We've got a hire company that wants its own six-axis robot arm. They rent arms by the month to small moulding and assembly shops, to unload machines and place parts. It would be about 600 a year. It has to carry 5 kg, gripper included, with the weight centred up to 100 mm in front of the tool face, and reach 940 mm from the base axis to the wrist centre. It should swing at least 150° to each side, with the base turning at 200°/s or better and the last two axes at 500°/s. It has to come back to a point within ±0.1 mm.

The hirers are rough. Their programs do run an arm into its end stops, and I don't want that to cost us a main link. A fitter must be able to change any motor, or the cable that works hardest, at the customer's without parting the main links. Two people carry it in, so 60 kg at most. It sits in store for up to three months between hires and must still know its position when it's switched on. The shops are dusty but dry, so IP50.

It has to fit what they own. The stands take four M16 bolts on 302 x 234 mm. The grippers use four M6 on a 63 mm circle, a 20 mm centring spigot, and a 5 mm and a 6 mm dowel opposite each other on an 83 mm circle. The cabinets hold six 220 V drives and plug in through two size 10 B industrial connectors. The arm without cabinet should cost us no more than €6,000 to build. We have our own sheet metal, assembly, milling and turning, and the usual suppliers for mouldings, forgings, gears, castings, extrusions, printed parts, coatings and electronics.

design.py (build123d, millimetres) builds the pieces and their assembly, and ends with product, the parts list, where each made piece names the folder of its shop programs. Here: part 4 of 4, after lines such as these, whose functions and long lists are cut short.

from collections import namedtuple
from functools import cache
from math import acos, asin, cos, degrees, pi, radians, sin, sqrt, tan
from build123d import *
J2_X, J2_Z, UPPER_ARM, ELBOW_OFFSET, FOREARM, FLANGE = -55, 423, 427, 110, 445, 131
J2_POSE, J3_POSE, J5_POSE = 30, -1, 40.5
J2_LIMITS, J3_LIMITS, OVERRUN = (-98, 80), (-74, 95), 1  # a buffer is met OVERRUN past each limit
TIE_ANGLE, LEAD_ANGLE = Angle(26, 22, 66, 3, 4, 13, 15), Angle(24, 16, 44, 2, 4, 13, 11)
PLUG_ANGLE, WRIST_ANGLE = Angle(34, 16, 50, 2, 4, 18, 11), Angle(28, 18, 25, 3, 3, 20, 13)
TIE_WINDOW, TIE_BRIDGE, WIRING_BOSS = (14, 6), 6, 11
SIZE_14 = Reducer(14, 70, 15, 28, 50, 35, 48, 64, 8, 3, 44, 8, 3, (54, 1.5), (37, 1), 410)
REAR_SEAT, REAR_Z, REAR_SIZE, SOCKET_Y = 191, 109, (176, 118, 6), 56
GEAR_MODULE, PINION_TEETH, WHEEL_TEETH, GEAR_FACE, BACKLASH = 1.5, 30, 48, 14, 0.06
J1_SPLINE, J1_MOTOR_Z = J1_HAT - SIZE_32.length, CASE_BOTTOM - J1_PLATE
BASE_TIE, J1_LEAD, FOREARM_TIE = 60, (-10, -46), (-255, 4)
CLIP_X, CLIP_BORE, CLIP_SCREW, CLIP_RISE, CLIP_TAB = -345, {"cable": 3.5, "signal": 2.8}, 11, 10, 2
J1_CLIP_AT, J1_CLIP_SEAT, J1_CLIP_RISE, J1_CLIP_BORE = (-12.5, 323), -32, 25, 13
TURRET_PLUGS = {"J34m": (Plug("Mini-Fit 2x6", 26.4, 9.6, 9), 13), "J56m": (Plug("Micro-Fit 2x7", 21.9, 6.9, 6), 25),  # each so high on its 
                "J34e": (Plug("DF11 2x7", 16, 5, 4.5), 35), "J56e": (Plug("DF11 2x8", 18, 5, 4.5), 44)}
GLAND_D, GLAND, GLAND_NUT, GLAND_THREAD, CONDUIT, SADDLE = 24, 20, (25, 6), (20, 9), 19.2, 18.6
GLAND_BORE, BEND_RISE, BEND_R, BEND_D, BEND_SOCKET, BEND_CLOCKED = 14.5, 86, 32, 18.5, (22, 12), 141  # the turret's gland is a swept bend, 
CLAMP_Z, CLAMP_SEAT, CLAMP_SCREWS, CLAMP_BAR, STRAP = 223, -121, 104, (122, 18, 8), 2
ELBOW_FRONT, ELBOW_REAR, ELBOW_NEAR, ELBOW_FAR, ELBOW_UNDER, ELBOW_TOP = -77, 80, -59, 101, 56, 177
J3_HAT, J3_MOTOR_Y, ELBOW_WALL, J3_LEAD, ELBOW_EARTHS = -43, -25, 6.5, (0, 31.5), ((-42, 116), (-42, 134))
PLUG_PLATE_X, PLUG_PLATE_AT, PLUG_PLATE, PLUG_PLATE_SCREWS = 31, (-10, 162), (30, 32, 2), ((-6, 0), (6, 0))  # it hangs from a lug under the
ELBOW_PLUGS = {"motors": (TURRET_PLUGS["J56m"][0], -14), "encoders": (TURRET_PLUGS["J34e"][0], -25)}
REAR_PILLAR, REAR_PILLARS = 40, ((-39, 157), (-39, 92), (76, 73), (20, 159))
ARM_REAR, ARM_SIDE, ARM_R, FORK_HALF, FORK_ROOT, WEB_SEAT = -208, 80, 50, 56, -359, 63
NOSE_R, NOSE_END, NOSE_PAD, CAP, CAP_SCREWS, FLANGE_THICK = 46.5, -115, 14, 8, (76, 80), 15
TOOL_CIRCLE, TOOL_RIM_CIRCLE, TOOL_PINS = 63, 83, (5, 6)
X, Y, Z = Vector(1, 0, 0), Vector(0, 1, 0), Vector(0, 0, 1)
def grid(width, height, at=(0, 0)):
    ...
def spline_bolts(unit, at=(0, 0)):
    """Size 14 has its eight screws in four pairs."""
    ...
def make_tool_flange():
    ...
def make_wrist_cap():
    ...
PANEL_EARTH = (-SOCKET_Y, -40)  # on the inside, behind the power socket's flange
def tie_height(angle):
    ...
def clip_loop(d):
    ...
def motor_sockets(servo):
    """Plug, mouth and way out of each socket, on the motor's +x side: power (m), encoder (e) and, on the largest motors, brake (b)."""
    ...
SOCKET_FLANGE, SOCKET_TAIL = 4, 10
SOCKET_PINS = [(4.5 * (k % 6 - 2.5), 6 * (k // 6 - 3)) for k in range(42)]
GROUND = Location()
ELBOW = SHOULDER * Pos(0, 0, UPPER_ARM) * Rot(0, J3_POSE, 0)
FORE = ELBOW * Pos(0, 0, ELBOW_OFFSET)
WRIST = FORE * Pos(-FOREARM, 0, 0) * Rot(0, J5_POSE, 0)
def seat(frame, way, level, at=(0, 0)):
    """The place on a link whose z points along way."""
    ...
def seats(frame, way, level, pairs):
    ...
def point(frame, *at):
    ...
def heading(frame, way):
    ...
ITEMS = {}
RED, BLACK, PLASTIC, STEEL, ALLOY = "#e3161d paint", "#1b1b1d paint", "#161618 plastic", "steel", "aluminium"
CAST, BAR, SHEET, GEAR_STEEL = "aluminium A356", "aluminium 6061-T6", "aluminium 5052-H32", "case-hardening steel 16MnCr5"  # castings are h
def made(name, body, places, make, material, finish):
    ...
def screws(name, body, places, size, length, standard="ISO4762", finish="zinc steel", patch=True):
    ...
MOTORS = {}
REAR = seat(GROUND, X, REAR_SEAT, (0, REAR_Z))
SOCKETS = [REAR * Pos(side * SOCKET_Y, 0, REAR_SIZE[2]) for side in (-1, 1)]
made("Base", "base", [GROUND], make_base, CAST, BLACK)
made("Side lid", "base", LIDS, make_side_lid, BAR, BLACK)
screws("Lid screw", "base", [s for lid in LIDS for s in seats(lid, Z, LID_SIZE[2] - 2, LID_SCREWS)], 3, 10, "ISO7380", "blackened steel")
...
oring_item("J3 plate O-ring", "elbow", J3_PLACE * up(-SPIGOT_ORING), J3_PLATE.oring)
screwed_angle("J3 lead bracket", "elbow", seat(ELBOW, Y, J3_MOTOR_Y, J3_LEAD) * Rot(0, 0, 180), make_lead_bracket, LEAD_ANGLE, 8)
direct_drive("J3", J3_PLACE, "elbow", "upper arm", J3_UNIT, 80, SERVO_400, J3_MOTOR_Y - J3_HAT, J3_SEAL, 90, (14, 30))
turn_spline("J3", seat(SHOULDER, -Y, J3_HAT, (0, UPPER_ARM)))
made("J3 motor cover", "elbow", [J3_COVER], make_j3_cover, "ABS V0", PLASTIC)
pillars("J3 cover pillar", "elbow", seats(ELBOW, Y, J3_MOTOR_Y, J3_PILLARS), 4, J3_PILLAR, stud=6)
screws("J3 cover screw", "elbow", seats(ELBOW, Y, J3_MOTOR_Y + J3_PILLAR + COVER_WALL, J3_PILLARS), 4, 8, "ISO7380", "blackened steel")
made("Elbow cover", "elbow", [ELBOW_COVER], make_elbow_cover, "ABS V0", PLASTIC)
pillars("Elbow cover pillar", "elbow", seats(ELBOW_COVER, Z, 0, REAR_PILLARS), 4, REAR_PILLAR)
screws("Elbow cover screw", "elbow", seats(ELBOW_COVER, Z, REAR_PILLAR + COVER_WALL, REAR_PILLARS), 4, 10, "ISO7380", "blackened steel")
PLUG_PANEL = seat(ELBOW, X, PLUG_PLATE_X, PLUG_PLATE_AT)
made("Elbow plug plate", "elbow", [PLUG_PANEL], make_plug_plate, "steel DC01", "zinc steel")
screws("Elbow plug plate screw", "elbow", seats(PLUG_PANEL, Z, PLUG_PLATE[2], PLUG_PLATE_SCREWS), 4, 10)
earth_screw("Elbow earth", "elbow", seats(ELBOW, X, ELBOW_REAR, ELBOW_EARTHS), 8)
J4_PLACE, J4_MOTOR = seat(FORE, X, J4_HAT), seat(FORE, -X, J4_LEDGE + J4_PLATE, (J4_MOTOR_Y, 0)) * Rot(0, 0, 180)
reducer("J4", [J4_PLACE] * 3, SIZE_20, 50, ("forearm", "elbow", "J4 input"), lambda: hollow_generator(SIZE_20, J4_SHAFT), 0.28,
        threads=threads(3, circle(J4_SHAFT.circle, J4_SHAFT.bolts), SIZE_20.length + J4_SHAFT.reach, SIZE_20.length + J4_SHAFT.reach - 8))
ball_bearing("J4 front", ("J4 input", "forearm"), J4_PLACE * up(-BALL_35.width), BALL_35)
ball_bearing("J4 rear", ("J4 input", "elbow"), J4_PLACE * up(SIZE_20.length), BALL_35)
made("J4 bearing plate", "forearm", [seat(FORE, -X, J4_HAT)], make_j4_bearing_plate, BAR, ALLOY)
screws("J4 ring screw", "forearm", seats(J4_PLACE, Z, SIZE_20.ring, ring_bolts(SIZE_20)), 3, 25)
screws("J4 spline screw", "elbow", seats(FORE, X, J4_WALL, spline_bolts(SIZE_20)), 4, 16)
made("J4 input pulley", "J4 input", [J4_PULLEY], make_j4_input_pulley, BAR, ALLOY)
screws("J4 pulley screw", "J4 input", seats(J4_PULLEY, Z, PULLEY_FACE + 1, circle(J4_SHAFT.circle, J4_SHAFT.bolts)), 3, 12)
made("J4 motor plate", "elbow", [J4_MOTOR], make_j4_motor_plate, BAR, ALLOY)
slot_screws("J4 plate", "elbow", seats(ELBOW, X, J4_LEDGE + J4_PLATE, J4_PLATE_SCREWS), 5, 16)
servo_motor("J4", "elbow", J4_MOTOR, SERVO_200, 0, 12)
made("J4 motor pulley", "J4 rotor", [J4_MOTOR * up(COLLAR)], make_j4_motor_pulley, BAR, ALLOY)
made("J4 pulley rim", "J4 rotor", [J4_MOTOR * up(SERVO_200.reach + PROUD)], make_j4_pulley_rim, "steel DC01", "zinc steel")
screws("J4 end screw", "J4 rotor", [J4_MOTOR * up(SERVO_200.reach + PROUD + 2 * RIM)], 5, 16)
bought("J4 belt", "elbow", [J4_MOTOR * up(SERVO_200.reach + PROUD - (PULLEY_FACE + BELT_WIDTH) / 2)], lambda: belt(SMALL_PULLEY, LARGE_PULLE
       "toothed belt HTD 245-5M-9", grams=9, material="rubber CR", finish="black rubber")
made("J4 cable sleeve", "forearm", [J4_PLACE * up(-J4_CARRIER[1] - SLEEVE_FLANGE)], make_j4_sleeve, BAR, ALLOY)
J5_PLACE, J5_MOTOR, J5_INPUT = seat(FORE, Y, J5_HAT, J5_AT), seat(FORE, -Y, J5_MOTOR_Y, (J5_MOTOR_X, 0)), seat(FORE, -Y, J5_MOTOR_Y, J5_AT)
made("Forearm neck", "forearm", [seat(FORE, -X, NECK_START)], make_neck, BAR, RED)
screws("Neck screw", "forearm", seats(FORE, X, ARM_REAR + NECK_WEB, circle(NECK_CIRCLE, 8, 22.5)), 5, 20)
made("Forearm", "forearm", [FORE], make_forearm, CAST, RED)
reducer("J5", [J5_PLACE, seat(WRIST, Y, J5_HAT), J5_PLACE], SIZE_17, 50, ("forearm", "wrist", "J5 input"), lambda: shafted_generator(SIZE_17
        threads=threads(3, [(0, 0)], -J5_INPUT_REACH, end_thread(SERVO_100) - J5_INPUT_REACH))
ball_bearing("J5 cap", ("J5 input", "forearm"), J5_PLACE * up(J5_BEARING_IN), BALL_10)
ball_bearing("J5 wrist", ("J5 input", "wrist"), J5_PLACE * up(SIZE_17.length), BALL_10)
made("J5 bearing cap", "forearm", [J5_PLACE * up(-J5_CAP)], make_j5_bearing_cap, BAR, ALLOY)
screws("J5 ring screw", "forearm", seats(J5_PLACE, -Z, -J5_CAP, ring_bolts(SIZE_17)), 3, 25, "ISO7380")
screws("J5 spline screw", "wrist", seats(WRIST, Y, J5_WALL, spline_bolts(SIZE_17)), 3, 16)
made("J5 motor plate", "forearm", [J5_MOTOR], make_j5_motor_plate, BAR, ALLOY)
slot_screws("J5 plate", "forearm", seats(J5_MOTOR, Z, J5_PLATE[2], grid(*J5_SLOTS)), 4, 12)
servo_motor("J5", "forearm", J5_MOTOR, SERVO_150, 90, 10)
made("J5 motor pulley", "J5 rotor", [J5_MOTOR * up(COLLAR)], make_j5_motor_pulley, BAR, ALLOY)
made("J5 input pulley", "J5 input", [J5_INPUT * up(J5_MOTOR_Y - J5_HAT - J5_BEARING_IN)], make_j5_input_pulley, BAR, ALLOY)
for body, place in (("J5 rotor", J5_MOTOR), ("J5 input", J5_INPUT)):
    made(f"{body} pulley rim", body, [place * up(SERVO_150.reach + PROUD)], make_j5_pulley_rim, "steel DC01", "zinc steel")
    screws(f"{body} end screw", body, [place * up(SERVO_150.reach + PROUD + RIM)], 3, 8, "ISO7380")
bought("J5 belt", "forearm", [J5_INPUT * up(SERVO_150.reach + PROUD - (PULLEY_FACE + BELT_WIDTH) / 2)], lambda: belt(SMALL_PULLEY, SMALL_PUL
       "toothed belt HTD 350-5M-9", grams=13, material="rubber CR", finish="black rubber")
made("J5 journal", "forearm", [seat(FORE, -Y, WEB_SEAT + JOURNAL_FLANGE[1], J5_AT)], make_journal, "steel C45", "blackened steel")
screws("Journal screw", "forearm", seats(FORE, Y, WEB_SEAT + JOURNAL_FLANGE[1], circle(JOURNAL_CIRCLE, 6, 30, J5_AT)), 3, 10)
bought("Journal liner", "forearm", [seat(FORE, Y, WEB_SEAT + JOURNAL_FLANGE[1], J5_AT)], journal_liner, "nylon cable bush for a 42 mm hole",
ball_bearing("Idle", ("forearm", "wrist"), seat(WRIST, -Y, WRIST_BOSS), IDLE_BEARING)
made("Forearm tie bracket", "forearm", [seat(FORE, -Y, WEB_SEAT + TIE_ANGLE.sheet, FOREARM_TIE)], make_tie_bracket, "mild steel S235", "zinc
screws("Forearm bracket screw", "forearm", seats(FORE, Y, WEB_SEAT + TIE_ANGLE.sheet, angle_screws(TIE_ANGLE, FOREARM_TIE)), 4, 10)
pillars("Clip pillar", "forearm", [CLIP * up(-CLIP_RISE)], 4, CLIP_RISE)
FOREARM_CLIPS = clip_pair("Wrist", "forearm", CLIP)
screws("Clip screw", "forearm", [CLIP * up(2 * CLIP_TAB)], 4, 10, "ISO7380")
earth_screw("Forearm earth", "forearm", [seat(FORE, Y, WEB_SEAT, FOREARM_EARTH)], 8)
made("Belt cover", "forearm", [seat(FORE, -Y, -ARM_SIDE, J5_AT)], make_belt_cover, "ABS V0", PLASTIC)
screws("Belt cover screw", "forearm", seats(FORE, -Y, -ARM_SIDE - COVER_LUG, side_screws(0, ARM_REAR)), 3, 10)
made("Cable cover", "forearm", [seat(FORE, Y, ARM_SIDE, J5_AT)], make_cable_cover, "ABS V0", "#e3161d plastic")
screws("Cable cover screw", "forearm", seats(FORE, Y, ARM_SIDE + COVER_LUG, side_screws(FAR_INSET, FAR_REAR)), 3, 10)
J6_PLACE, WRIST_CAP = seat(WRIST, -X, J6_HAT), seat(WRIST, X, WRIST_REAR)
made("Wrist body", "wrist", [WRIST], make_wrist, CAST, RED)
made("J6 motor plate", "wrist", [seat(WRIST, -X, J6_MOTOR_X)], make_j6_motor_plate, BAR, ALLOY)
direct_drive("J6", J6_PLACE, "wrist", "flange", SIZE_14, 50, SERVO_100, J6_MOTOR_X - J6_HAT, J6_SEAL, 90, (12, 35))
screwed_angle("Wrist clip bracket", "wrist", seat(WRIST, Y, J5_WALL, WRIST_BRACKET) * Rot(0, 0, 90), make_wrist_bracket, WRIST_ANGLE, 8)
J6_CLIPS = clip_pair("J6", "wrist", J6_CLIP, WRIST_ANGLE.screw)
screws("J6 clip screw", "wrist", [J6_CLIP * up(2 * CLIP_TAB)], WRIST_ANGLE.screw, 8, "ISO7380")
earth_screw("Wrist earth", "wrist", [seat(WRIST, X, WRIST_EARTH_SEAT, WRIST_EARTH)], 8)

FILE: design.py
made("Tool flange", "flange", [seat(WRIST, -X, FLANGE_THICK - FLANGE)], make_tool_flange, BAR, RED)
screws("Flange screw", "flange", seats(WRIST, -X, 4 - FLANGE, spline_bolts(SIZE_14)), 3, 14)
made("Wrist cap", "wrist", [WRIST_CAP], make_wrist_cap, BAR, BLACK)
screws("Cap screw", "wrist", seats(WRIST_CAP, Z, CAP - 3.5, grid(*CAP_SCREWS)), 3, 10)


INPUT_BEARINGS = {"J1": ("J1 upper", "J1 lower"), "J4": ("J4 front", "J4 rear"), "J5": ("J5 cap", "J5 wrist")}  # at the hat, at the circular spline
BUFFERS = ("Elbow upper stop", "Shoulder stop")
PRESSED = {"Stop post": "Base", "Stop buffer": "Stop post", "J1 guide pin": "J1 gear case", **dict.fromkeys(("Elbow stop", *BUFFERS), "Upper arm"),
           "Stop pin": "Turret", "J1 cable sleeve": "Turret", "J4 cable sleeve": "J4 bearing plate", "J4 bearing plate": "Forearm neck", "Idle bearing outer ring": "Wrist body",
           "J1 lip seal": "J1 motor plate", "Pinion lip seal": "J1 motor plate", "Journal liner": "J5 journal", "Core plug": "Upper arm",
           "Turret cable bush": "Turret fitting", "Elbow cable bush": "Elbow fitting", **{f"{name} buffer": name for name in BUFFERS},
           **{f"{joint} lip seal": f"{joint} motor plate" for joint in ("J2", "J3", "J6")},
           **{f"{name} bearing inner ring": f"{joint} wave generator" for joint, pair in INPUT_BEARINGS.items() for name in pair}}


def copies(name):
    shape = ITEMS[name].shape()
    return [place * shape for place in ITEMS[name].places]


def names(*items):
    return [f"{name}-{k + 1}" for name in items for k in range(len(ITEMS[name].places))]


# Order of assembly. Each O-ring is laid in its groove with grease before the two faces meet

def put(*items, side=1, travel=60):
    """The items come along the first one's z, from that side."""
    return {"put": names(*items), "from": heading(ITEMS[items[0]].places[0], Z * side), "travel": travel}


def each(name, travel=30):
    return [{"put": [copy], "from": heading(place, Z), "travel": travel} for copy, place in zip(names(name), ITEMS[name].places)]


def led(what, frame, *moves):
    return {"put": what, "path": [heading(frame, move) for move in moves]}


def first(*items):
    return {"put": names(*items)}


def group(name, steps, frame, way, travel):
    return [{"group": name, "steps": steps}, {"put": ["@" + name], "from": heading(frame, way), "travel": travel}]


def motor_parts(joint):
    return [f"{joint} {part}" for part in ("motor", "rotor", "brake", "encoder")]


def rings(bearing):
    return f"{bearing} bearing outer ring", f"{bearing} bearing inner ring"


def side_driven(joint):
    """On the bench the reducer gets its two input bearings, and the O-ring of its circular spline."""
    at_hat, at_spline = INPUT_BEARINGS[joint]
    return [first(f"{joint} flexspline", f"{joint} circular spline", f"{joint} wave generator"), put(*rings(at_hat), side=-1), put(*rings(at_spline)),
            put(f"{joint} spline O-ring")]


def motor_unit(joint):
    """On the bench, where key and seal lip are in sight, the motor gets its plate and its wave generator."""
    return [first(f"{joint} motor plate"), put(f"{joint} lip seal"), put(*motor_parts(joint), side=-1), put(f"{joint} motor screw", travel=160),
            put(f"{joint} wave generator"), put(f"{joint} end screw")]


def fit_bracket(name, travel=60):
    return [put(name, travel=travel), put(f"{name} screw", travel=travel)]


def arm_motor_unit(joint):
    plate, *rest = motor_unit(joint)
    return [plate, put(f"{joint} plate O-ring"), *fit_bracket(f"{joint} lead bracket"), *rest]


def fit_reducer(joint):
    gear = [first(f"{joint} flexspline", f"{joint} circular spline"), put(f"{joint} spline O-ring")]
    return [put(f"{joint} hat O-ring"), *group(f"{joint} reducer", gear, ITEMS[f"{joint} flexspline"].places[0], Z, 80), put(f"{joint} ring screw")]


def fit_earth(name, travel=60):
    return [put(f"{name} lock washer", travel=travel), put(f"{name} screw", travel=travel)]


def assembly_order():
    turret = [first("Turret"), put("Stop pin", side=-1), put("J1 cable sleeve"), put("J1 hat O-ring", travel=120),
              *group("J1 reducer", side_driven("J1"), J1_PLACE, Z, 130), put("J1 ring screw"),
              *group("gear case", [first("J1 gear case"), put("J1 guide pin")], J1_PLACE, Z, 80),
              put("J1 spline screw", travel=80), put("J1 wheel"), put("J1 wheel screw"), put("J1 clip pillar", travel=80), *fit_bracket("Turret plug bracket", 80)]
    j1_drive = [first("J1 motor plate"), put("J1 lip seal"), put("Pinion lip seal"), *fit_bracket("J1 lead bracket"),
                put(*motor_parts("J1"), side=-1), put("J1 motor screw", travel=150),
                put("J1 pinion"), put("Pinion O-ring"), put("Pinion washer"), put("J1 end screw"), put("J1 plate O-ring"), put("Grease plug"),
                put("Base tie bracket"), put("Base bracket screw", travel=80)]
    panel = [first("Rear plate"), put("Power socket", "Signal socket"), put("Socket screw"), put("Board pillar"), put("Battery board"), put("Board screw"),
             *fit_earth("Panel earth")]
    j4_drive = [first(*motor_parts("J4")), put("J4 motor plate"), put("J4 motor screw", travel=120), put("J4 motor pulley"), put("J4 belt"),
                put("J4 pulley rim"), put("J4 end screw")]
    j5_drive = [first(*motor_parts("J5")), put("J5 motor plate"), put("J5 motor screw", travel=130), put("J5 motor pulley")]
    forearm = [first("Forearm"), put("Forearm neck", side=-1), put("Neck screw", travel=140), put("J4 bearing plate", side=-1), put("J4 cable sleeve"),
               put("J4 hat O-ring", travel=90), *group("J4 reducer", side_driven("J4"), J4_PLACE, Z, 90), put("J4 ring screw"),
               {"put": names("Wrist body"), "from": heading(FORE, -X), "travel": 140},
               *group("J5 reducer", side_driven("J5"), J5_PLACE, -Z, 60), *group("J5 cap", [first("J5 bearing cap"), put("J5 hat O-ring")], J5_PLACE, -Z, 60),
               put("J5 ring screw"), put("J5 spline screw", travel=150), *fit_bracket("Wrist clip bracket", 130),
               put(*rings("Idle"), side=-1), put("J5 journal", side=-1), put("Journal screw"), put("Journal liner"),
               *group("J6 drive", motor_unit("J6"), WRIST, -X, 150), *fit_reducer("J6"), put("Tool flange"), put("Flange screw"),
               *group("J5 drive", j5_drive, FORE, -Y, 140), put("J5 plate washer"), put("J5 plate screw"), put("J5 input pulley"), put("J5 belt"),
               put("J5 rotor pulley rim", "J5 input pulley rim"), put("J5 rotor end screw", "J5 input end screw"),
               put("Forearm tie bracket", side=-1, travel=100), put("Forearm bracket screw"), put("Clip pillar")]
    upper_arm = [first("Upper arm"), put("Core plug"), put("Elbow stop"), *[put(name + part) for name in BUFFERS for part in ("", " buffer")],
                 put("Elbow upper stop washer"), put("Elbow upper stop screw")]
    inlets = []
    for link, place in FITTINGS.items():  # fittings and glands come threaded on the conduit's harness, and are slid home once its plugs are through
        inlet = [first(f"{link} fitting"), put(f"{link} cable bush", side=-1)]
        inlets += [*group(f"{link} inlet", inlet, place, Z, 60), put(f"{link} fitting screw"), put(f"{link} gland")]
    return [first("Base"), put("Stop post", travel=100), put("Stop buffer", travel=70), *group("turret", turret, GROUND, Z, 120), put("Gear case screw", travel=240),
            *group("J1 drive", j1_drive, GROUND, -Z, 230), put("J1 plate screw", travel=200),
            *each("Barrel plug"), *fit_reducer("J2"), put("J2 stop segment"), put("J2 segment screw"),
            *group("upper arm", upper_arm, GROUND, -Y, 60), put("Shoulder screw"), *group("J2 drive", arm_motor_unit("J2"), GROUND, Y, 110), put("J2 plate screw", travel=160),
            *group("elbow", [first("Elbow housing"), *fit_reducer("J3")], GROUND, Y, 80), put("Elbow screw"),
            *group("J3 drive", arm_motor_unit("J3"), GROUND, Y, 190), put("J3 plate screw", travel=150),
            *group("forearm", forearm, FORE, -X, 80), put("J4 spline screw", travel=170), put("J4 input pulley", travel=150), put("J4 pulley screw", travel=150),
            {"group": "J4 drive", "steps": j4_drive}, led(["@J4 drive"], FORE, X * 60, Z * 8, X * 110),
            put("J4 plate washer", travel=130), put("J4 plate screw", travel=130), *fit_bracket("Elbow plug plate"), put("Elbow cover pillar"), put("Clamp bar"), *inlets,
            put("Conduit saddle"), put("Saddle screw"), put("J1 cable clip"), put("J1 clip screw"), put("Wrist cable clip"), put("Wrist signal clip"), put("Clip screw"),
            *[put(name, travel=25) for name in ("J6 cable clip", "J6 signal clip", "J6 clip screw")],
            *[step for name in ("Earth", "Turret earth", "Upper arm earth", "Elbow earth", "Forearm earth") for step in fit_earth(name)], *fit_earth("Wrist earth", 25),
            *group("rear panel", panel, GROUND, X, 60), put("Rear plate screw"), put("Turret lid"), put("Turret lid screw"),
            put("J2 motor cover", travel=130), put("J2 cover screw"),
            put("J3 cover pillar", travel=140), put("J3 motor cover", travel=120), put("J3 cover screw"), put("Elbow cover"), put("Elbow cover screw"),
            led(names("Wrist cap"), WRIST, X * 3, Z * -140), led(names("Cap screw"), WRIST, X * 14, Z * -140),
            put("Belt cover"), put("Belt cover screw"), put("Cable cover"), put("Cable cover screw"),
            *each("Side lid"), *each("Lid screw"), put("Bottom cover"), put("Bottom screw")]


def hinge(name, on, moves, frame, way, *limits):
    joint = {"name": name, "type": "hinge", "on": on, "moves": moves, "at": point(frame, 0, 0, 0), "axis": heading(frame, way)}
    return joint | {"range": list(limits)} if limits else joint


def geared(joint, follower, ratio, output):
    return {"follows": follower, "drive": joint, "ratio": ratio, "between": [f"{joint} wave generator-1", f"{joint} {output}-1"], "unit": True}


def drive(joint, rated, peak, speed):
    return {"joint": joint, "by": [f"{joint} motor-1", f"{joint} rotor-1"], "rated": rated, "peak": peak, "speed": speed, "brake": True}


# Wiring. The cabinet holds the controller, the six drives and the stop circuit; the arm's harness ends at the two sockets.
#   Motors:   three phases, 220 V from each axis's drive, and earth, on one row of the power socket each: 4.2, 5.6, 2.8, 1.6, 1.5 and 1.1 A, three times that at peak.
#             Their plugs bear 20, 20, 9, 5, 5 and 5 A. The drives hold J1 to 8.2 A and J2 to 10.1 A, their reducers' peak torque, on the socket's 16 A contacts
#   Earth:    rear plate, base, turret, forearm and wrist each have a wire from the power socket and a screw; the elbow is bonded to the turret and the upper arm to the elbow,
#             from screw to screw and past all plugs
#   Brakes:   24 V from each drive's brake output, on the same row: 0.5 A at most each; they shut without current
#   Encoders: 5 V 0.15 A and an RS-485 pair from each drive, by the signal socket and the battery board; 3.6 V 0.1 mA from its cells keeps the count of turns
#             Their lines run in jackets, apart from the phases; J6's, the longest, loses 0.1 V
#   Supply:   the cabinet's breaker and each drive's current limit guard the wires; a diode to each cell and 100 ohms guard the battery line
#   Stop:     the buttons on cabinet and pendant open the drives' contactor and the 24 V of the brakes

AXES = ("J1", "J2", "J3", "J4", "J5", "J6")
PHASE_WIRE = {1000: (16, 5.6), 750: (16, 4.2), 400: (20, 2.8), 200: (24, 1.6), 150: (24, 1.5), 100: (24, 1.1)}  # watts: AWG, amps
MOTOR_WIRES = (("U", "red"), ("V", "white"), ("W", "black"), ("PE", "green-yellow"), ("BRAKE_24V", "brown"), ("BRAKE_0V", "blue"))
ENCODER_CORES = (("5V", "red"), ("0V", "black"), ("A", "blue"), ("B", "violet"), ("VBAT", "orange"), ("GND", "grey"), ("SCREEN", "green"))
SIGNAL_CORES = ENCODER_CORES[:4] + ENCODER_CORES[6:]
SOCKET_HEADER, ENCODER_HEADERS = "CN1", ("CN2", "CN3")
PAIR, EARTH_WIRE, EARTH_PIN = ("A", "B", "SCREEN"), "0.75 mm2 green-yellow PTFE flex", 6 * len(AXES) + 1
MAIN_EARTH_WIRE = "AWG16 green-yellow PTFE flex"  # as thick as the thickest phase
SUPPLY_CORES = dict(zip(AXES, [(0.2, 2.7)] * 4 + [(0.34, 2.9)] * 2))  # mm2 of the 5 V pair, and the diameter of its cable


def net(axis, name):
    return name if name in ("PE", "VBAT", "GND", "SCREEN") else f"{axis}_{name}"


def end(on, by, frame, at, out, row, **more):
    return {"on": on, "by": by, "at": point(frame, *at), "out": heading(frame, out), "row": heading(frame, row), **more}


def socket_end(use, pins):
    frame = SOCKETS[use == "Signal"]
    return end(f"{use} socket-1", "ferrule", frame, (0, 0, -SOCKET_TAIL), -Z, X, pins={str(pin): point(frame, *SOCKET_PINS[pin - 1], -SOCKET_TAIL) for pin in pins})


def hold(frame, at, along, **how):
    return {**how, "at": point(frame, *at), "along": heading(frame, along)}


def through(frame, *points):
    return [point(frame, *p) for p in points]


def earth_ring(name, out, copy=0):
    """out: in the screw's own frame."""
    return end(names(f"{name} screw")[copy], "ring M4", ITEMS[f"{name} screw"].places[copy], (0, 0, -1.5), out, Z)


def motor_plugs(axes):
    return {axis + use: end(f"{axis} {'encoder' if use == 'e' else 'brake'}-1", plug.name, MOTORS[axis][0], mouth, out, Y)
            for axis in axes for use, (plug, mouth, out) in motor_sockets(MOTORS[axis][1]).items()}


def lead_tie(axis, at=(10, 6, tie_height(LEAD_ANGLE)), along=Z):
    """A tie of ETFE, which bears the motor's heat, through the window of its lead bracket."""
    return {f"{axis} tie": hold(ITEMS[f"{axis} lead bracket"].places[0], at, along, tie=f"{axis} lead bracket-1")}


def clipped(name, places, screw):
    return {f"{name} {use} clip": hold(place, clip_loop(CLIP_BORE[use]), X, by=f"{name} {use} clip-1", after=screw) for use, place in places.items()}


def turret_plugs(side, mates, **more):
    """The conduit's harness, which wears, unplugs behind the turret lid and under the elbow cover."""
    return {use: end("Turret plug bracket-1", plug.name, PLUG_BRACKET, (0, PLUG_ANGLE.sheet / 2, height), Y * side, X, mates=f"{mates}.{use}", after="Turret earth screw-1", **more)
            for use, (plug, height) in TURRET_PLUGS.items()}


def elbow_plugs(side, mates):
    return {use: end("Elbow plug plate-1", plug.name, PLUG_PANEL, (0, height, PLUG_PLATE[2] / 2), Z * side, X, mates=f"{mates}.{use}") for use, (plug, height) in ELBOW_PLUGS.items()}


def contacts(station, k):
    """The pins of axis k's motor lines, and (end, first pin) of its encoder lines."""
    axis, pair = AXES[k], "J34" if k < 4 else "J56"
    (power, pin), encoder = {"panel": (("power", 6 * k + 1), (ENCODER_HEADERS[k // 3], 7 * (k % 3) + 1)), "turret": ((pair + "m", 6 * (k % 2) + 1), (pair + "e", 7 * (k % 2) + 1)),
                             "elbow": (("motors", 6 * (k % 2) + 1), ("encoders", 7 * (k % 2) + 1)), "motor": ((axis + "m", 1), (axis + "e", 1)),
                             "wrist": ((axis + "m", 1), ("strip", 1))}[station]
    pins = [f"{power}.{pin + n}" for n in range(len(MOTOR_WIRES))]
    own_brake_plug = station == "motor" and "b" in motor_sockets(MOTORS[axis][1])
    return [*pins[:4], f"{axis}b.1", f"{axis}b.2"] if own_brake_plug else pins, encoder


def encoder_core(axis, name):
    """mm2 and amps."""
    return (SUPPLY_CORES[axis][0], 0.15) if name in ("5V", "0V") else (0.08, 0.01)


def encoder_cables(axis, start, to, cores=ENCODER_CORES):
    """The data go by a thin screened pair, which bears 750 degrees of twist a metre; supply and battery by a second cable, which bears 690."""
    data, supply = [], []
    for k, (name, colour) in enumerate(cores):
        area, amps = encoder_core(axis, name)
        (data if name in PAIR else supply).append([net(axis, name), str(start[1] + k), str(to[1] + k), f"{colour} {area} mm2", amps])
    area, d = SUPPLY_CORES[axis]
    return [{"kind": "2x0.08 screened robot cable, one twisted pair and a drain wire in FEP", "d": 2.4, "from": start[0], "to": to[0], "cores": data},
            {"kind": f"{len(supply)}x{area} robot cable, thin-walled in FEP", "d": d, "from": start[0], "to": to[0], "cores": supply}]


def conductors(start, goals, earths):
    """The wires and cables from one station to each axis's goal; earths: the two pins of each bonding wire."""
    wires, cables = [["PE", a, b, EARTH_WIRE] for a, b in earths], []
    for axis, goal in goals.items():
        (power, encoder), (power_there, encoder_there) = (contacts(station, AXES.index(axis)) for station in (start, goal))
        gauge, amps = PHASE_WIRE[MOTORS[axis][1].watts]
        for k, (name, colour) in enumerate(MOTOR_WIRES):
            size, load = (26, 0.5) if "BRAKE" in name else (gauge, 0 if name == "PE" else amps)
            wires.append([net(axis, name), power[k], power_there[k], f"AWG{size} {colour} PTFE flex", load])
        cables += encoder_cables(axis, encoder, encoder_there)
    return {"wires": wires, "cables": cables}

def base_harness():
    """It lies loose in a braid along J1 for 260 mm, from the foot of the drum to the clip in the turret."""
    ends = {"power": socket_end("Power", range(1, EARTH_PIN + 4)), "earth": earth_ring("Earth", Y), "turret": earth_ring("Turret earth", -X),
            **{ref: {"board": "Battery board-1", "ref": ref} for ref in ENCODER_HEADERS}, **motor_plugs(AXES[:2]), **turret_plugs(-1, "Arm")}
    holds = {"panel": hold(GROUND, (112, -8, REAR_Z), X),
             "base tie": hold(GROUND, (BASE_TIE + 9, 0, J1_MOTOR_Z - TIE_ANGLE.leg + TIE_BRIDGE / 2), Y, tie="Base tie bracket-1"),
             "J1 clip": hold(J1_CLIP, clip_loop(J1_CLIP_BORE), X, by="J1 cable clip-1", after="J1 clip screw-1"),
             **lead_tie("J1", (0, 6, LEAD_ANGLE.leg - TIE_BRIDGE / 2), X), **lead_tie("J2")}
    runs = [["power", 98, "panel"], ["earth", 135, (100, -55, 140), (135, -25, 115), "panel"], *[[ref, length, "panel"] for ref, length in zip(ENCODER_HEADERS, (63, 66))],
            # A loop lets the rear plate be drawn out, for the cells and the board
            {"via": ["panel", 225, (86, 0, 80), (98, 35, 54), (98, 70, 70), (74, 52, 103), "base tie"], "cover": "braid"},
            ["base tie", 112, (50, -42, 118), "J1 tie"],
            ["J1 tie", 80, (-50, -52, 124), "J1m"], ["J1 tie", 75, (-42, -50, 120), "J1b"], ["J1 tie", 115, (-36, -54, 110), (-42, -62, 72), "J1e"],
            {"via": ["base tie", 460, (60, -46, 82), (34, -44, 40), (5, -14, 35), (0, 0, 62), (0, 0, 135), (0, 0, 200), "J1 clip"], "cover": "braid"},
            ["J1 clip", 95, (-14, 2, 348), (-42, 6, 368), "J2 tie"], ["J2 tie", 55, "J2m"], ["J2 tie", 60, "J2b"], ["J2 tie", 115, (-42, 85, 370), (-43, 112, 368), "J2e"],
            ["J1 clip", 80, (12, -14, 356), (30, -28, 356), "turret"],
            *[["J1 clip", 90, (18, (J1_CLIP_SEAT + height) / 2, 361), use] for use, (_, height) in TURRET_PLUGS.items()]]
    lines = conductors("panel", dict(zip(AXES, ["motor"] * 2 + ["turret"] * 4)), [(f"power.{EARTH_PIN + k}", f"J56m.{12 + k}") for k in (1, 2)])
    lines["wires"] += [["PE", f"power.{EARTH_PIN}", "earth.1", MAIN_EARTH_WIRE], ["PE", f"power.{EARTH_PIN + 3}", "turret.1", MAIN_EARTH_WIRE]]
    return {"name": "Base", "after": "Clamp bar-1", "ends": ends, "holds": holds, "runs": runs, **lines}


def arm_harness():
    """On the bench it is threaded through fittings, glands and conduit, gets its turret plugs, and is tested. All its plugs pass the castings' holes."""
    ends = {**turret_plugs(1, "Base", fitted_in_place=True), **motor_plugs(AXES[2:4]), **elbow_plugs(-1, "Wrist"), "turret": earth_ring("Turret earth", Y, 1),
            "elbow": earth_ring("Elbow earth", X), "elbow out": earth_ring("Elbow earth", X, 1), "upper arm": earth_ring("Upper arm earth", Y)}
    holds = {"saddle": hold(CLAMP, (0, 0, CLAMP_BAR[2] + SADDLE / 2), Y, by="Conduit saddle-1", after="Saddle screw-1"), **lead_tie("J3", (10, 5.5, tie_height(LEAD_ANGLE)))}
    for link, place in FITTINGS.items():
        holds[f"{link} bush"] = hold(place, (0, 0, 1.5), Z, by=f"{link} cable bush-1", after=f"{link} fitting screw-1")
    for link, at, along in (("Turret", (BEND_R + BEND_SOCKET[1] - 2, 0, BEND_RISE), X), ("Elbow", (0, 0, GLAND / 2), Z)):
        holds[f"{link} gland"] = hold(GLANDS[link], at, along, by=f"{link} gland-1", after=f"{link} gland-1")
    runs = [*[{"via": [use, 140, (80, J1_CLIP_SEAT + height, 310), (56, (J1_CLIP_SEAT + height) / 2, 300), (32, -8, 320), (28, -28, 332), "Turret bush"], "cover": "braid"}
              for use, (_, height) in TURRET_PLUGS.items()],
            ["turret", 105, (70, -28, 300), (44, -18, 306), (30, -24, 328), "Turret bush"],
            ["Turret bush", 134, *through(GLANDS["Turret"], (0, 0, BEND_RISE - BEND_R), (9, 0, BEND_RISE - 9), (BEND_R, 0, BEND_RISE)), "Turret gland"],
            {"via": ["Turret gland", 305, (-40, -150, 430), (-18, -144, 505), "saddle", 387, (160, -140, 750), (227, -142, 850), (237, -130, 892), "Elbow gland"], "cover": "conduit 14"},
            # The upper arm's earth wire leaves the back of the conduit at the saddle, where it doesn't flex
            {"via": ["saddle", 54, "upper arm"], "cover": "sleeve"},
            ["Elbow gland", 29.5, "Elbow bush"],
            ["Elbow bush", 145, *through(ELBOW, (6, -22, 105), (-8, -19, 58)), "J3 tie"], ["J3 tie", 38, "J3m"],
            ["J3 tie", 90, *through(ELBOW, (-14, 50, 42), (-12, 70, 45)), "J3e"], ["Elbow bush", 90, "J4m"], ["Elbow bush", 118, "J4e"],
            *[["Elbow bush", 110, *through(ELBOW, (20, -30, 126), (60, -20, z - 6)), ring] for ring, (_, z) in zip(("elbow", "elbow out"), ELBOW_EARTHS)],
            ["Elbow bush", 65, *through(ELBOW, (6, -22, 143)), "motors"], ["Elbow bush", 70, *through(ELBOW, (4, -22, 135)), "encoders"]]
    earths = [("J56m.13", "motors.13"), ("J56m.14", "motors.14"), ("turret.1", "elbow.1"), ("elbow out.1", "upper arm.1")]
    lines = conductors("turret", dict(zip(AXES[2:], ["motor"] * 2 + ["elbow"] * 2)), earths)
    return {"name": "Arm", "after": "Clamp bar-1", "ends": ends, "holds": holds, "runs": runs, **lines}


def wrist_harness():
    """It lies loose in a braid along J4. Only 100 mm lie along J5, too short for a jacket or a screen to twist in: those of J6's encoder end in the forearm,
    and its cores cross as fine wires, twisted in pairs. The power lead crosses beside them in a braid of its own. Both are clipped on each side, with J5 at zero."""
    ends = {**elbow_plugs(1, "Arm"), **motor_plugs(AXES[4:]), "forearm": earth_ring("Forearm earth", X), "wrist": earth_ring("Wrist earth", -X),
            "strip": hold(FOREARM_CLIPS["signal"], clip_loop(CLIP_BORE["signal"]) - X * 15, X, by="strip", body="forearm")}
    holds = {"elbow tie": hold(ELBOW, (ELBOW_REAR + 9, REAR_PILLARS[3][0], REAR_PILLARS[3][1] - 8.5), X, tie="Elbow cover pillar-4"),
             "forearm tie": hold(FORE, (FOREARM_TIE[0], WEB_SEAT + TIE_ANGLE.sheet - TIE_ANGLE.leg + TIE_BRIDGE / 2, -0.5), X, tie="Forearm tie bracket-1"),
             **clipped("Wrist", FOREARM_CLIPS, "Clip screw-1"), **clipped("J6", J6_CLIPS, "J6 clip screw-1")}
    runs = [["motors", 65, "elbow tie"], ["encoders", 70, "elbow tie"],
            {"via": ["elbow tie", 445, *through(FORE, (112, 12, 14), (88, 2, -14), (20, 0, 0), (-40, 0, 0), (-110, 0, 0), (-200, 0, 0)), "forearm tie"], "cover": "braid"},
            ["forearm tie", 90, *through(FORE, (-285, 6, 20), (-303, 10, 38)), "J5m"], ["forearm tie", 105, *through(FORE, (-280, 12, 14), (-298, 28, 39)), "J5e"],
            ["forearm tie", 140, *through(FORE, (-276, 24, -20), (-290, 60, -24), (-315, 70, -24)), "forearm"],
            ["forearm tie", 135, *through(FORE, (-282, 30, -8), (-305, 65, -5)), "Wrist cable clip"],
            ["forearm tie", 125, *through(FORE, (-280, 30, 0), (-296, 64, 4)), "strip"],
            {"via": ["Wrist cable clip", 225, *through(FORE, (-400, 80, -12), (-440, 84, -18), (-450, 62, -4)), *through(WRIST, (22, 28, -7)), "J6 cable clip"], "cover": "braid"},
            {"via": ["strip", 15, "Wrist signal clip", 225, *through(FORE, (-400, 82, 22), (-438, 84, 20), (-446, 62, 6)), *through(WRIST, (24, 28, 7)), "J6 signal clip",
                     95, *through(WRIST, (33, -30, 4), (36, -26, -14), (22, -10, -35)), "J6e"], "cover": "twisted"},
            ["J6 cable clip", 85, *through(WRIST, (24, -29, -18), (4, -26, -36), (-10, -10, -38)), "J6m"], ["J6 cable clip", 70, *through(WRIST, (37, -26, -20)), "wrist"]]
    lines = conductors("elbow", {"J5": "motor", "J6": "wrist"}, [("motors.13", "forearm.1"), ("motors.14", "wrist.1")])
    for pin, (name, colour) in enumerate(ENCODER_CORES, 1):
        area, amps = encoder_core("J6", name)
        lines["wires"].append([net("J6", name), f"strip.{pin}", f"J6e.{pin}", f"{area} mm2 {colour} PTFE flex", amps])
    return {"name": "Wrist", "after": "Clamp bar-1", "ends": ends, "holds": holds, "runs": runs, **lines}


def signal_lead():
    """Each axis has a row of the signal socket, with a pin for its screen; the board's pillars join the screens to the rear plate."""
    cables = [cable for k, axis in enumerate(AXES) for cable in encoder_cables(axis, ("board", 5 * k + 1), ("socket", 6 * k + 1), SIGNAL_CORES)]
    return {"name": "Signal lead", "after": "Board screw-1",
            "ends": {"board": {"board": "Battery board-1", "ref": SOCKET_HEADER}, "socket": socket_end("Signal", [pin for pin in range(1, EARTH_PIN) if pin % 6])},
            "runs": [["board", 100, (145, 28, 98), "socket"]], "cables": cables}


def panel_earth():
    pin = len(SOCKET_PINS)
    return {"name": "Panel earth", "after": "Board screw-1",
            "ends": {"socket": socket_end("Power", [pin]), "plate": end("Panel earth screw-1", "ring M4", REAR, (*PANEL_EARTH, 0), X, -Z)},
            "runs": [["socket", 90, *through(REAR, (-44, -10, -30), (-40, -34, -18)), "plate"]], "wires": [["PE", f"socket.{pin}", "plate.1", EARTH_WIRE]]}


if __name__ == "__main__":
    assembly = Compound(children=[
        *copies("Base"),  # Base
        *copies("Side lid"),  # Side lid
        *copies("Lid screw"),  # Lid screw
        *copies("Rear plate"),  # Rear plate
        *copies("Rear plate screw"),  # Rear plate screw
        *copies("Power socket"),  # Power socket
        *copies("Signal socket"),  # Signal socket
        *copies("Socket screw"),  # Socket screw
        *copies("Battery board"),  # Battery board
        *copies("Board pillar"),  # Board pillar
        *copies("Board screw"),  # Board screw
        *copies("Panel earth lock washer"),  # Panel earth lock washer
        *copies("Panel earth screw"),  # Panel earth screw
        *copies("Bottom cover"),  # Bottom cover
        *copies("Bottom screw"),  # Bottom screw
        *copies("Stop post"),  # Stop post
        *copies("Stop buffer"),  # Stop buffer
        *copies("J1 flexspline"),  # J1 flexspline
        *copies("J1 circular spline"),  # J1 circular spline
        *copies("J1 wave generator"),  # J1 wave generator
        *copies("J1 hat O-ring"),  # J1 hat O-ring
        *copies("J1 spline O-ring"),  # J1 spline O-ring
        *copies("J1 upper bearing inner ring"),  # J1 upper bearing inner ring
        *copies("J1 upper bearing outer ring"),  # J1 upper bearing outer ring
        *copies("J1 lower bearing inner ring"),  # J1 lower bearing inner ring
        *copies("J1 lower bearing outer ring"),  # J1 lower bearing outer ring
        *copies("J1 ring screw"),  # J1 ring screw
        *copies("J1 gear case"),  # J1 gear case
        *copies("J1 spline screw"),  # J1 spline screw
        *copies("Gear case screw"),  # Gear case screw
        *copies("J1 wheel"),  # J1 wheel
        *copies("J1 wheel screw"),  # J1 wheel screw
        *copies("J1 motor plate"),  # J1 motor plate
        *copies("J1 plate screw"),  # J1 plate screw
        *copies("Grease plug"),  # Grease plug
        *copies("J1 plate O-ring"),  # J1 plate O-ring
        *copies("J1 guide pin"),  # J1 guide pin
        *copies("J1 lip seal"),  # J1 lip seal
        *copies("Pinion lip seal"),  # Pinion lip seal
        *copies("J1 motor"),  # J1 motor
        *copies("J1 rotor"),  # J1 rotor
        *copies("J1 brake"),  # J1 brake
        *copies("J1 encoder"),  # J1 encoder
        *copies("J1 motor screw"),  # J1 motor screw
        *copies("J1 pinion"),  # J1 pinion
        *copies("Pinion O-ring"),  # Pinion O-ring
        *copies("Pinion washer"),  # Pinion washer
        *copies("J1 end screw"),  # J1 end screw
        *copies("J1 cable sleeve"),  # J1 cable sleeve
        *copies("Base tie bracket"),  # Base tie bracket
        *copies("Base bracket screw"),  # Base bracket screw
        *copies("Earth lock washer"),  # Earth lock washer
        *copies("Earth screw"),  # Earth screw
        *copies("J1 lead bracket"),  # J1 lead bracket
        *copies("J1 lead bracket screw"),  # J1 lead bracket screw
        *copies("Turret"),  # Turret
        *copies("Stop pin"),  # Stop pin
        *copies("Barrel plug"),  # Barrel plug
        *copies("J2 motor plate"),  # J2 motor plate
        *copies("J2 plate screw"),  # J2 plate screw
        *copies("J2 plate O-ring"),  # J2 plate O-ring
        *copies("J2 lead bracket"),  # J2 lead bracket
        *copies("J2 lead bracket screw"),  # J2 lead bracket screw
        *copies("J2 flexspline"),  # J2 flexspline
        *copies("J2 circular spline"),  # J2 circular spline
        *copies("J2 wave generator"),  # J2 wave generator
        *copies("J2 hat O-ring"),  # J2 hat O-ring
        *copies("J2 spline O-ring"),  # J2 spline O-ring
        *copies("J2 motor"),  # J2 motor
        *copies("J2 rotor"),  # J2 rotor
        *copies("J2 brake"),  # J2 brake
        *copies("J2 encoder"),  # J2 encoder
        *copies("J2 motor screw"),  # J2 motor screw
        *copies("J2 lip seal"),  # J2 lip seal
        *copies("J2 ring screw"),  # J2 ring screw
        *copies("J2 stop segment"),  # J2 stop segment
        *copies("J2 segment screw"),  # J2 segment screw
        *copies("J2 end screw"),  # J2 end screw
        *copies("J2 motor cover"),  # J2 motor cover
        *copies("J2 cover screw"),  # J2 cover screw
        *copies("J1 clip pillar"),  # J1 clip pillar
        *copies("J1 cable clip"),  # J1 cable clip
        *copies("J1 clip screw"),  # J1 clip screw
        *copies("Turret plug bracket"),  # Turret plug bracket
        *copies("Turret plug bracket screw"),  # Turret plug bracket screw
        *copies("Turret earth lock washer"),  # Turret earth lock washer
        *copies("Turret earth screw"),  # Turret earth screw
        *copies("Turret lid"),  # Turret lid
        *copies("Turret lid screw"),  # Turret lid screw
        *copies("Upper arm"),  # Upper arm
        *copies("Shoulder screw"),  # Shoulder screw
        *copies("Elbow screw"),  # Elbow screw
        *copies("Core plug"),  # Core plug
        *copies("Clamp bar"),  # Clamp bar
        *copies("Conduit saddle"),  # Conduit saddle
        *copies("Saddle screw"),  # Saddle screw
        *copies("Upper arm earth lock washer"),  # Upper arm earth lock washer
        *copies("Upper arm earth screw"),  # Upper arm earth screw
        *copies("Elbow stop"),  # Elbow stop
        *copies("Elbow upper stop"),  # Elbow upper stop
        *copies("Elbow upper stop buffer"),  # Elbow upper stop buffer
        *copies("Elbow upper stop washer"),  # Elbow upper stop washer
        *copies("Elbow upper stop screw"),  # Elbow upper stop screw
        *copies("Shoulder stop"),  # Shoulder stop
        *copies("Shoulder stop buffer"),  # Shoulder stop buffer
        *copies("Turret fitting"),  # Turret fitting
        *copies("Turret fitting screw"),  # Turret fitting screw
        *copies("Turret cable bush"),  # Turret cable bush
        *copies("Turret gland"),  # Turret gland
        *copies("Elbow fitting"),  # Elbow fitting
        *copies("Elbow fitting screw"),  # Elbow fitting screw
        *copies("Elbow cable bush"),  # Elbow cable bush
        *copies("Elbow gland"),  # Elbow gland
        *copies("Elbow housing"),  # Elbow housing
        *copies("J3 motor plate"),  # J3 motor plate
        *copies("J3 plate screw"),  # J3 plate screw
        *copies("J3 plate O-ring"),  # J3 plate O-ring
        *copies("J3 lead bracket"),  # J3 lead bracket
        *copies("J3 lead bracket screw"),  # J3 lead bracket screw
        *copies("J3 flexspline"),  # J3 flexspline
        *copies("J3 circular spline"),  # J3 circular spline
        *copies("J3 wave generator"),  # J3 wave generator
        *copies("J3 hat O-ring"),  # J3 hat O-ring
        *copies("J3 spline O-ring"),  # J3 spline O-ring
        *copies("J3 motor"),  # J3 motor
        *copies("J3 rotor"),  # J3 rotor
        *copies("J3 brake"),  # J3 brake
        *copies("J3 encoder"),  # J3 encoder
        *copies("J3 motor screw"),  # J3 motor screw
        *copies("J3 lip seal"),  # J3 lip seal
        *copies("J3 ring screw"),  # J3 ring screw
        *copies("J3 end screw"),  # J3 end screw
        *copies("J3 motor cover"),  # J3 motor cover
        *copies("J3 cover pillar"),  # J3 cover pillar
        *copies("J3 cover screw"),  # J3 cover screw
        *copies("Elbow cover"),  # Elbow cover
        *copies("Elbow cover pillar"),  # Elbow cover pillar
        *copies("Elbow cover screw"),  # Elbow cover screw
        *copies("Elbow plug plate"),  # Elbow plug plate
        *copies("Elbow plug plate screw"),  # Elbow plug plate screw
        *copies("Elbow earth lock washer"),  # Elbow earth lock washer
        *copies("Elbow earth screw"),  # Elbow earth screw
        *copies("J4 flexspline"),  # J4 flexspline
        *copies("J4 circular spline"),  # J4 circular spline
        *copies("J4 wave generator"),  # J4 wave generator
        *copies("J4 hat O-ring"),  # J4 hat O-ring
        *copies("J4 spline O-ring"),  # J4 spline O-ring
        *copies("J4 front bearing inner ring"),  # J4 front bearing inner ring
        *copies("J4 front bearing outer ring"),  # J4 front bearing outer ring
        *copies("J4 rear bearing inner ring"),  # J4 rear bearing inner ring
        *copies("J4 rear bearing outer ring"),  # J4 rear bearing outer ring
        *copies("J4 bearing plate"),  # J4 bearing plate
        *copies("J4 ring screw"),  # J4 ring screw
        *copies("J4 spline screw"),  # J4 spline screw
        *copies("J4 input pulley"),  # J4 input pulley
        *copies("J4 pulley screw"),  # J4 pulley screw
        *copies("J4 motor plate"),  # J4 motor plate
        *copies("J4 plate washer"),  # J4 plate washer
        *copies("J4 plate screw"),  # J4 plate screw
        *copies("J4 motor"),  # J4 motor
        *copies("J4 rotor"),  # J4 rotor
        *copies("J4 brake"),  # J4 brake
        *copies("J4 encoder"),  # J4 encoder
        *copies("J4 motor screw"),  # J4 motor screw
        *copies("J4 motor pulley"),  # J4 motor pulley
        *copies("J4 pulley rim"),  # J4 pulley rim
        *copies("J4 end screw"),  # J4 end screw
        *copies("J4 belt"),  # J4 belt
        *copies("J4 cable sleeve"),  # J4 cable sleeve
        *copies("Forearm neck"),  # Forearm neck
        *copies("Neck screw"),  # Neck screw
        *copies("Forearm"),  # Forearm
        *copies("J5 flexspline"),  # J5 flexspline
        *copies("J5 circular spline"),  # J5 circular spline
        *copies("J5 wave generator"),  # J5 wave generator
        *copies("J5 hat O-ring"),  # J5 hat O-ring
        *copies("J5 spline O-ring"),  # J5 spline O-ring
        *copies("J5 cap bearing inner ring"),  # J5 cap bearing inner ring
        *copies("J5 cap bearing outer ring"),  # J5 cap bearing outer ring
        *copies("J5 wrist bearing inner ring"),  # J5 wrist bearing inner ring
        *copies("J5 wrist bearing outer ring"),  # J5 wrist bearing outer ring
        *copies("J5 bearing cap"),  # J5 bearing cap
        *copies("J5 ring screw"),  # J5 ring screw
        *copies("J5 spline screw"),  # J5 spline screw
        *copies("J5 motor plate"),  # J5 motor plate
        *copies("J5 plate washer"),  # J5 plate washer
        *copies("J5 plate screw"),  # J5 plate screw
        *copies("J5 motor"),  # J5 motor
        *copies("J5 rotor"),  # J5 rotor
        *copies("J5 brake"),  # J5 brake
        *copies("J5 encoder"),  # J5 encoder
        *copies("J5 motor screw"),  # J5 motor screw
        *copies("J5 motor pulley"),  # J5 motor pulley
        *copies("J5 input pulley"),  # J5 input pulley
        *copies("J5 rotor pulley rim"),  # J5 rotor pulley rim
        *copies("J5 rotor end screw"),  # J5 rotor end screw
        *copies("J5 input pulley rim"),  # J5 input pulley rim
        *copies("J5 input end screw"),  # J5 input end screw
        *copies("J5 belt"),  # J5 belt
        *copies("J5 journal"),  # J5 journal
        *copies("Journal screw"),  # Journal screw
        *copies("Journal liner"),  # Journal liner
        *copies("Idle bearing inner ring"),  # Idle bearing inner ring
        *copies("Idle bearing outer ring"),  # Idle bearing outer ring
        *copies("Forearm tie bracket"),  # Forearm tie bracket
        *copies("Forearm bracket screw"),  # Forearm bracket screw
        *copies("Clip pillar"),  # Clip pillar
        *copies("Wrist cable clip"),  # Wrist cable clip
        *copies("Wrist signal clip"),  # Wrist signal clip
        *copies("Clip screw"),  # Clip screw
        *copies("Forearm earth lock washer"),  # Forearm earth lock washer
        *copies("Forearm earth screw"),  # Forearm earth screw
        *copies("Belt cover"),  # Belt cover
        *copies("Belt cover screw"),  # Belt cover screw
        *copies("Cable cover"),  # Cable cover
        *copies("Cable cover screw"),  # Cable cover screw
        *copies("Wrist body"),  # Wrist body
        *copies("J6 motor plate"),  # J6 motor plate
        *copies("J6 flexspline"),  # J6 flexspline
        *copies("J6 circular spline"),  # J6 circular spline
        *copies("J6 wave generator"),  # J6 wave generator
        *copies("J6 hat O-ring"),  # J6 hat O-ring
        *copies("J6 spline O-ring"),  # J6 spline O-ring
        *copies("J6 motor"),  # J6 motor
        *copies("J6 rotor"),  # J6 rotor
        *copies("J6 brake"),  # J6 brake
        *copies("J6 encoder"),  # J6 encoder
        *copies("J6 motor screw"),  # J6 motor screw
        *copies("J6 lip seal"),  # J6 lip seal
        *copies("J6 ring screw"),  # J6 ring screw
        *copies("J6 end screw"),  # J6 end screw
        *copies("Wrist clip bracket"),  # Wrist clip bracket
        *copies("Wrist clip bracket screw"),  # Wrist clip bracket screw
        *copies("J6 cable clip"),  # J6 cable clip
        *copies("J6 signal clip"),  # J6 signal clip
        *copies("J6 clip screw"),  # J6 clip screw
        *copies("Wrist earth lock washer"),  # Wrist earth lock washer
        *copies("Wrist earth screw"),  # Wrist earth screw
        *copies("Tool flange"),  # Tool flange
        *copies("Flange screw"),  # Flange screw
        *copies("Wrist cap"),  # Wrist cap
        *copies("Cap screw"),  # Cap screw
    ])

    product = {
        "name": "Six-axis industrial robot arm, 5 kg, 940 mm",
        "yearly": 600,

        "pieces": {name: item.entry for name, item in ITEMS.items()},
        "bodies": {body: names(*[name for name, item in ITEMS.items() if item.body == body]) for body in dict.fromkeys(item.body for item in ITEMS.values())},
        "joins": [[copy, f"{holder}-1", "press"] for piece, holder in PRESSED.items() for copy in names(piece)],
        "joints": [hinge("J1", "base", "turret", J1_PLACE, -Z, -170, 170),
                   hinge("J2", "turret", "upper arm", J2_PLACE, -Z, *[limit - J2_POSE for limit in J2_LIMITS]),
                   hinge("J3", "upper arm", "elbow", J3_PLACE, -Z, *[limit - J3_POSE for limit in J3_LIMITS]),
                   hinge("J4", "elbow", "forearm", J4_PLACE, -Z, -180, 180),
                   hinge("J5", "forearm", "wrist", J5_PLACE, Z, -120 - J5_POSE, 120 - J5_POSE),
                   hinge("J6", "wrist", "flange", J6_PLACE, Z, -360, 360),
                   hinge("J1 input", "base", "J1 input", J1_PLACE, -Z), hinge("J1 rotor", "base", "J1 rotor", J1_MOTOR, Z),
                   hinge("J2 rotor", "turret", "J2 rotor", J2_PLACE, -Z), hinge("J3 rotor", "elbow", "J3 rotor", J3_PLACE, -Z),
                   hinge("J4 input", "elbow", "J4 input", J4_PLACE, -Z), hinge("J4 rotor", "elbow", "J4 rotor", J4_MOTOR, Z),
                   hinge("J5 input", "forearm", "J5 input", J5_PLACE, Z), hinge("J5 rotor", "forearm", "J5 rotor", J5_MOTOR, -Z),
                   hinge("J6 rotor", "wrist", "J6 rotor", J6_PLACE, Z)],
        "couples": [geared("J1", "J1 input", -50, "flexspline"), geared("J2", "J2 rotor", 101, "circular spline"), geared("J3", "J3 rotor", -81, "circular spline"),
                    geared("J4", "J4 input", -50, "flexspline"), geared("J5", "J5 input", 51, "circular spline"), geared("J6", "J6 rotor", 51, "circular spline"),
                    {"follows": "J1 rotor", "drive": "J1 input", "ratio": -WHEEL_TEETH / PINION_TEETH, "between": ["J1 pinion-1", "J1 wheel-1"]},
                    {"follows": "J4 rotor", "drive": "J4 input", "between": ["J4 motor pulley-1", "J4 input pulley-1"], "belt": "J4 belt-1"},
                    {"follows": "J5 rotor", "drive": "J5 input", "between": ["J5 motor pulley-1", "J5 input pulley-1"], "belt": "J5 belt-1"}],
        # Torques are the lesser of the reducer's rating and the motor's times the ratio at 75% efficiency
        # J2's motor gives 241 N m, and its reducer bears 281 N m as a cycle's mean
        "drives": [drive("J1", 99, 281, 237), drive("J2", 178, 433, 267), drive("J3", 77, 178, 370), drive("J4", 33, 73, 337), drive("J5", 18, 44, 600),
                   drive("J6", 7, 23, 588)],
        "tools": [{"on": "Tool flange-1", "at": point(WRIST, -FLANGE, 0, 0), "payload_kg": 5}],
        "harnesses": [signal_lead(), panel_earth(), base_harness(), arm_harness(), wrist_harness()],
        "order": assembly_order(),
        "show": [{"move": {"J1": -45, "J2": -50, "J3": 10, "J5": -119.5}, "seconds": 1.2},
                 {"move": {"J2": -75, "J3": 8, "J5": -92.5, "J6": 90}, "seconds": 0.7},
                 {"move": {"J2": -45, "J3": 15, "J5": -120}, "seconds": 0.7},
                 {"move": {"J1": 20, "J3": 30, "J4": 180, "J5": 10, "J6": -90}, "seconds": 1.2},
                 {"move": {"J1": 75, "J2": -80, "J3": 25, "J5": 23.5, "J6": -270}, "seconds": 1.1},
                 {"move": {"J1": 0, "J2": 0, "J3": 0, "J4": 0, "J5": 0, "J6": 0}, "seconds": 1.5}],
        "carries": [{"on": ["Tool flange-1"], "newtons": 49}],
        "stands": False,
        "mounted": ["Base-1"],
        "spec": {"grams": 53000, "volts": 220, "ip": 50, "mates": [["Tool flange-1", f"PCD {TOOL_CIRCLE}"]]},
    }
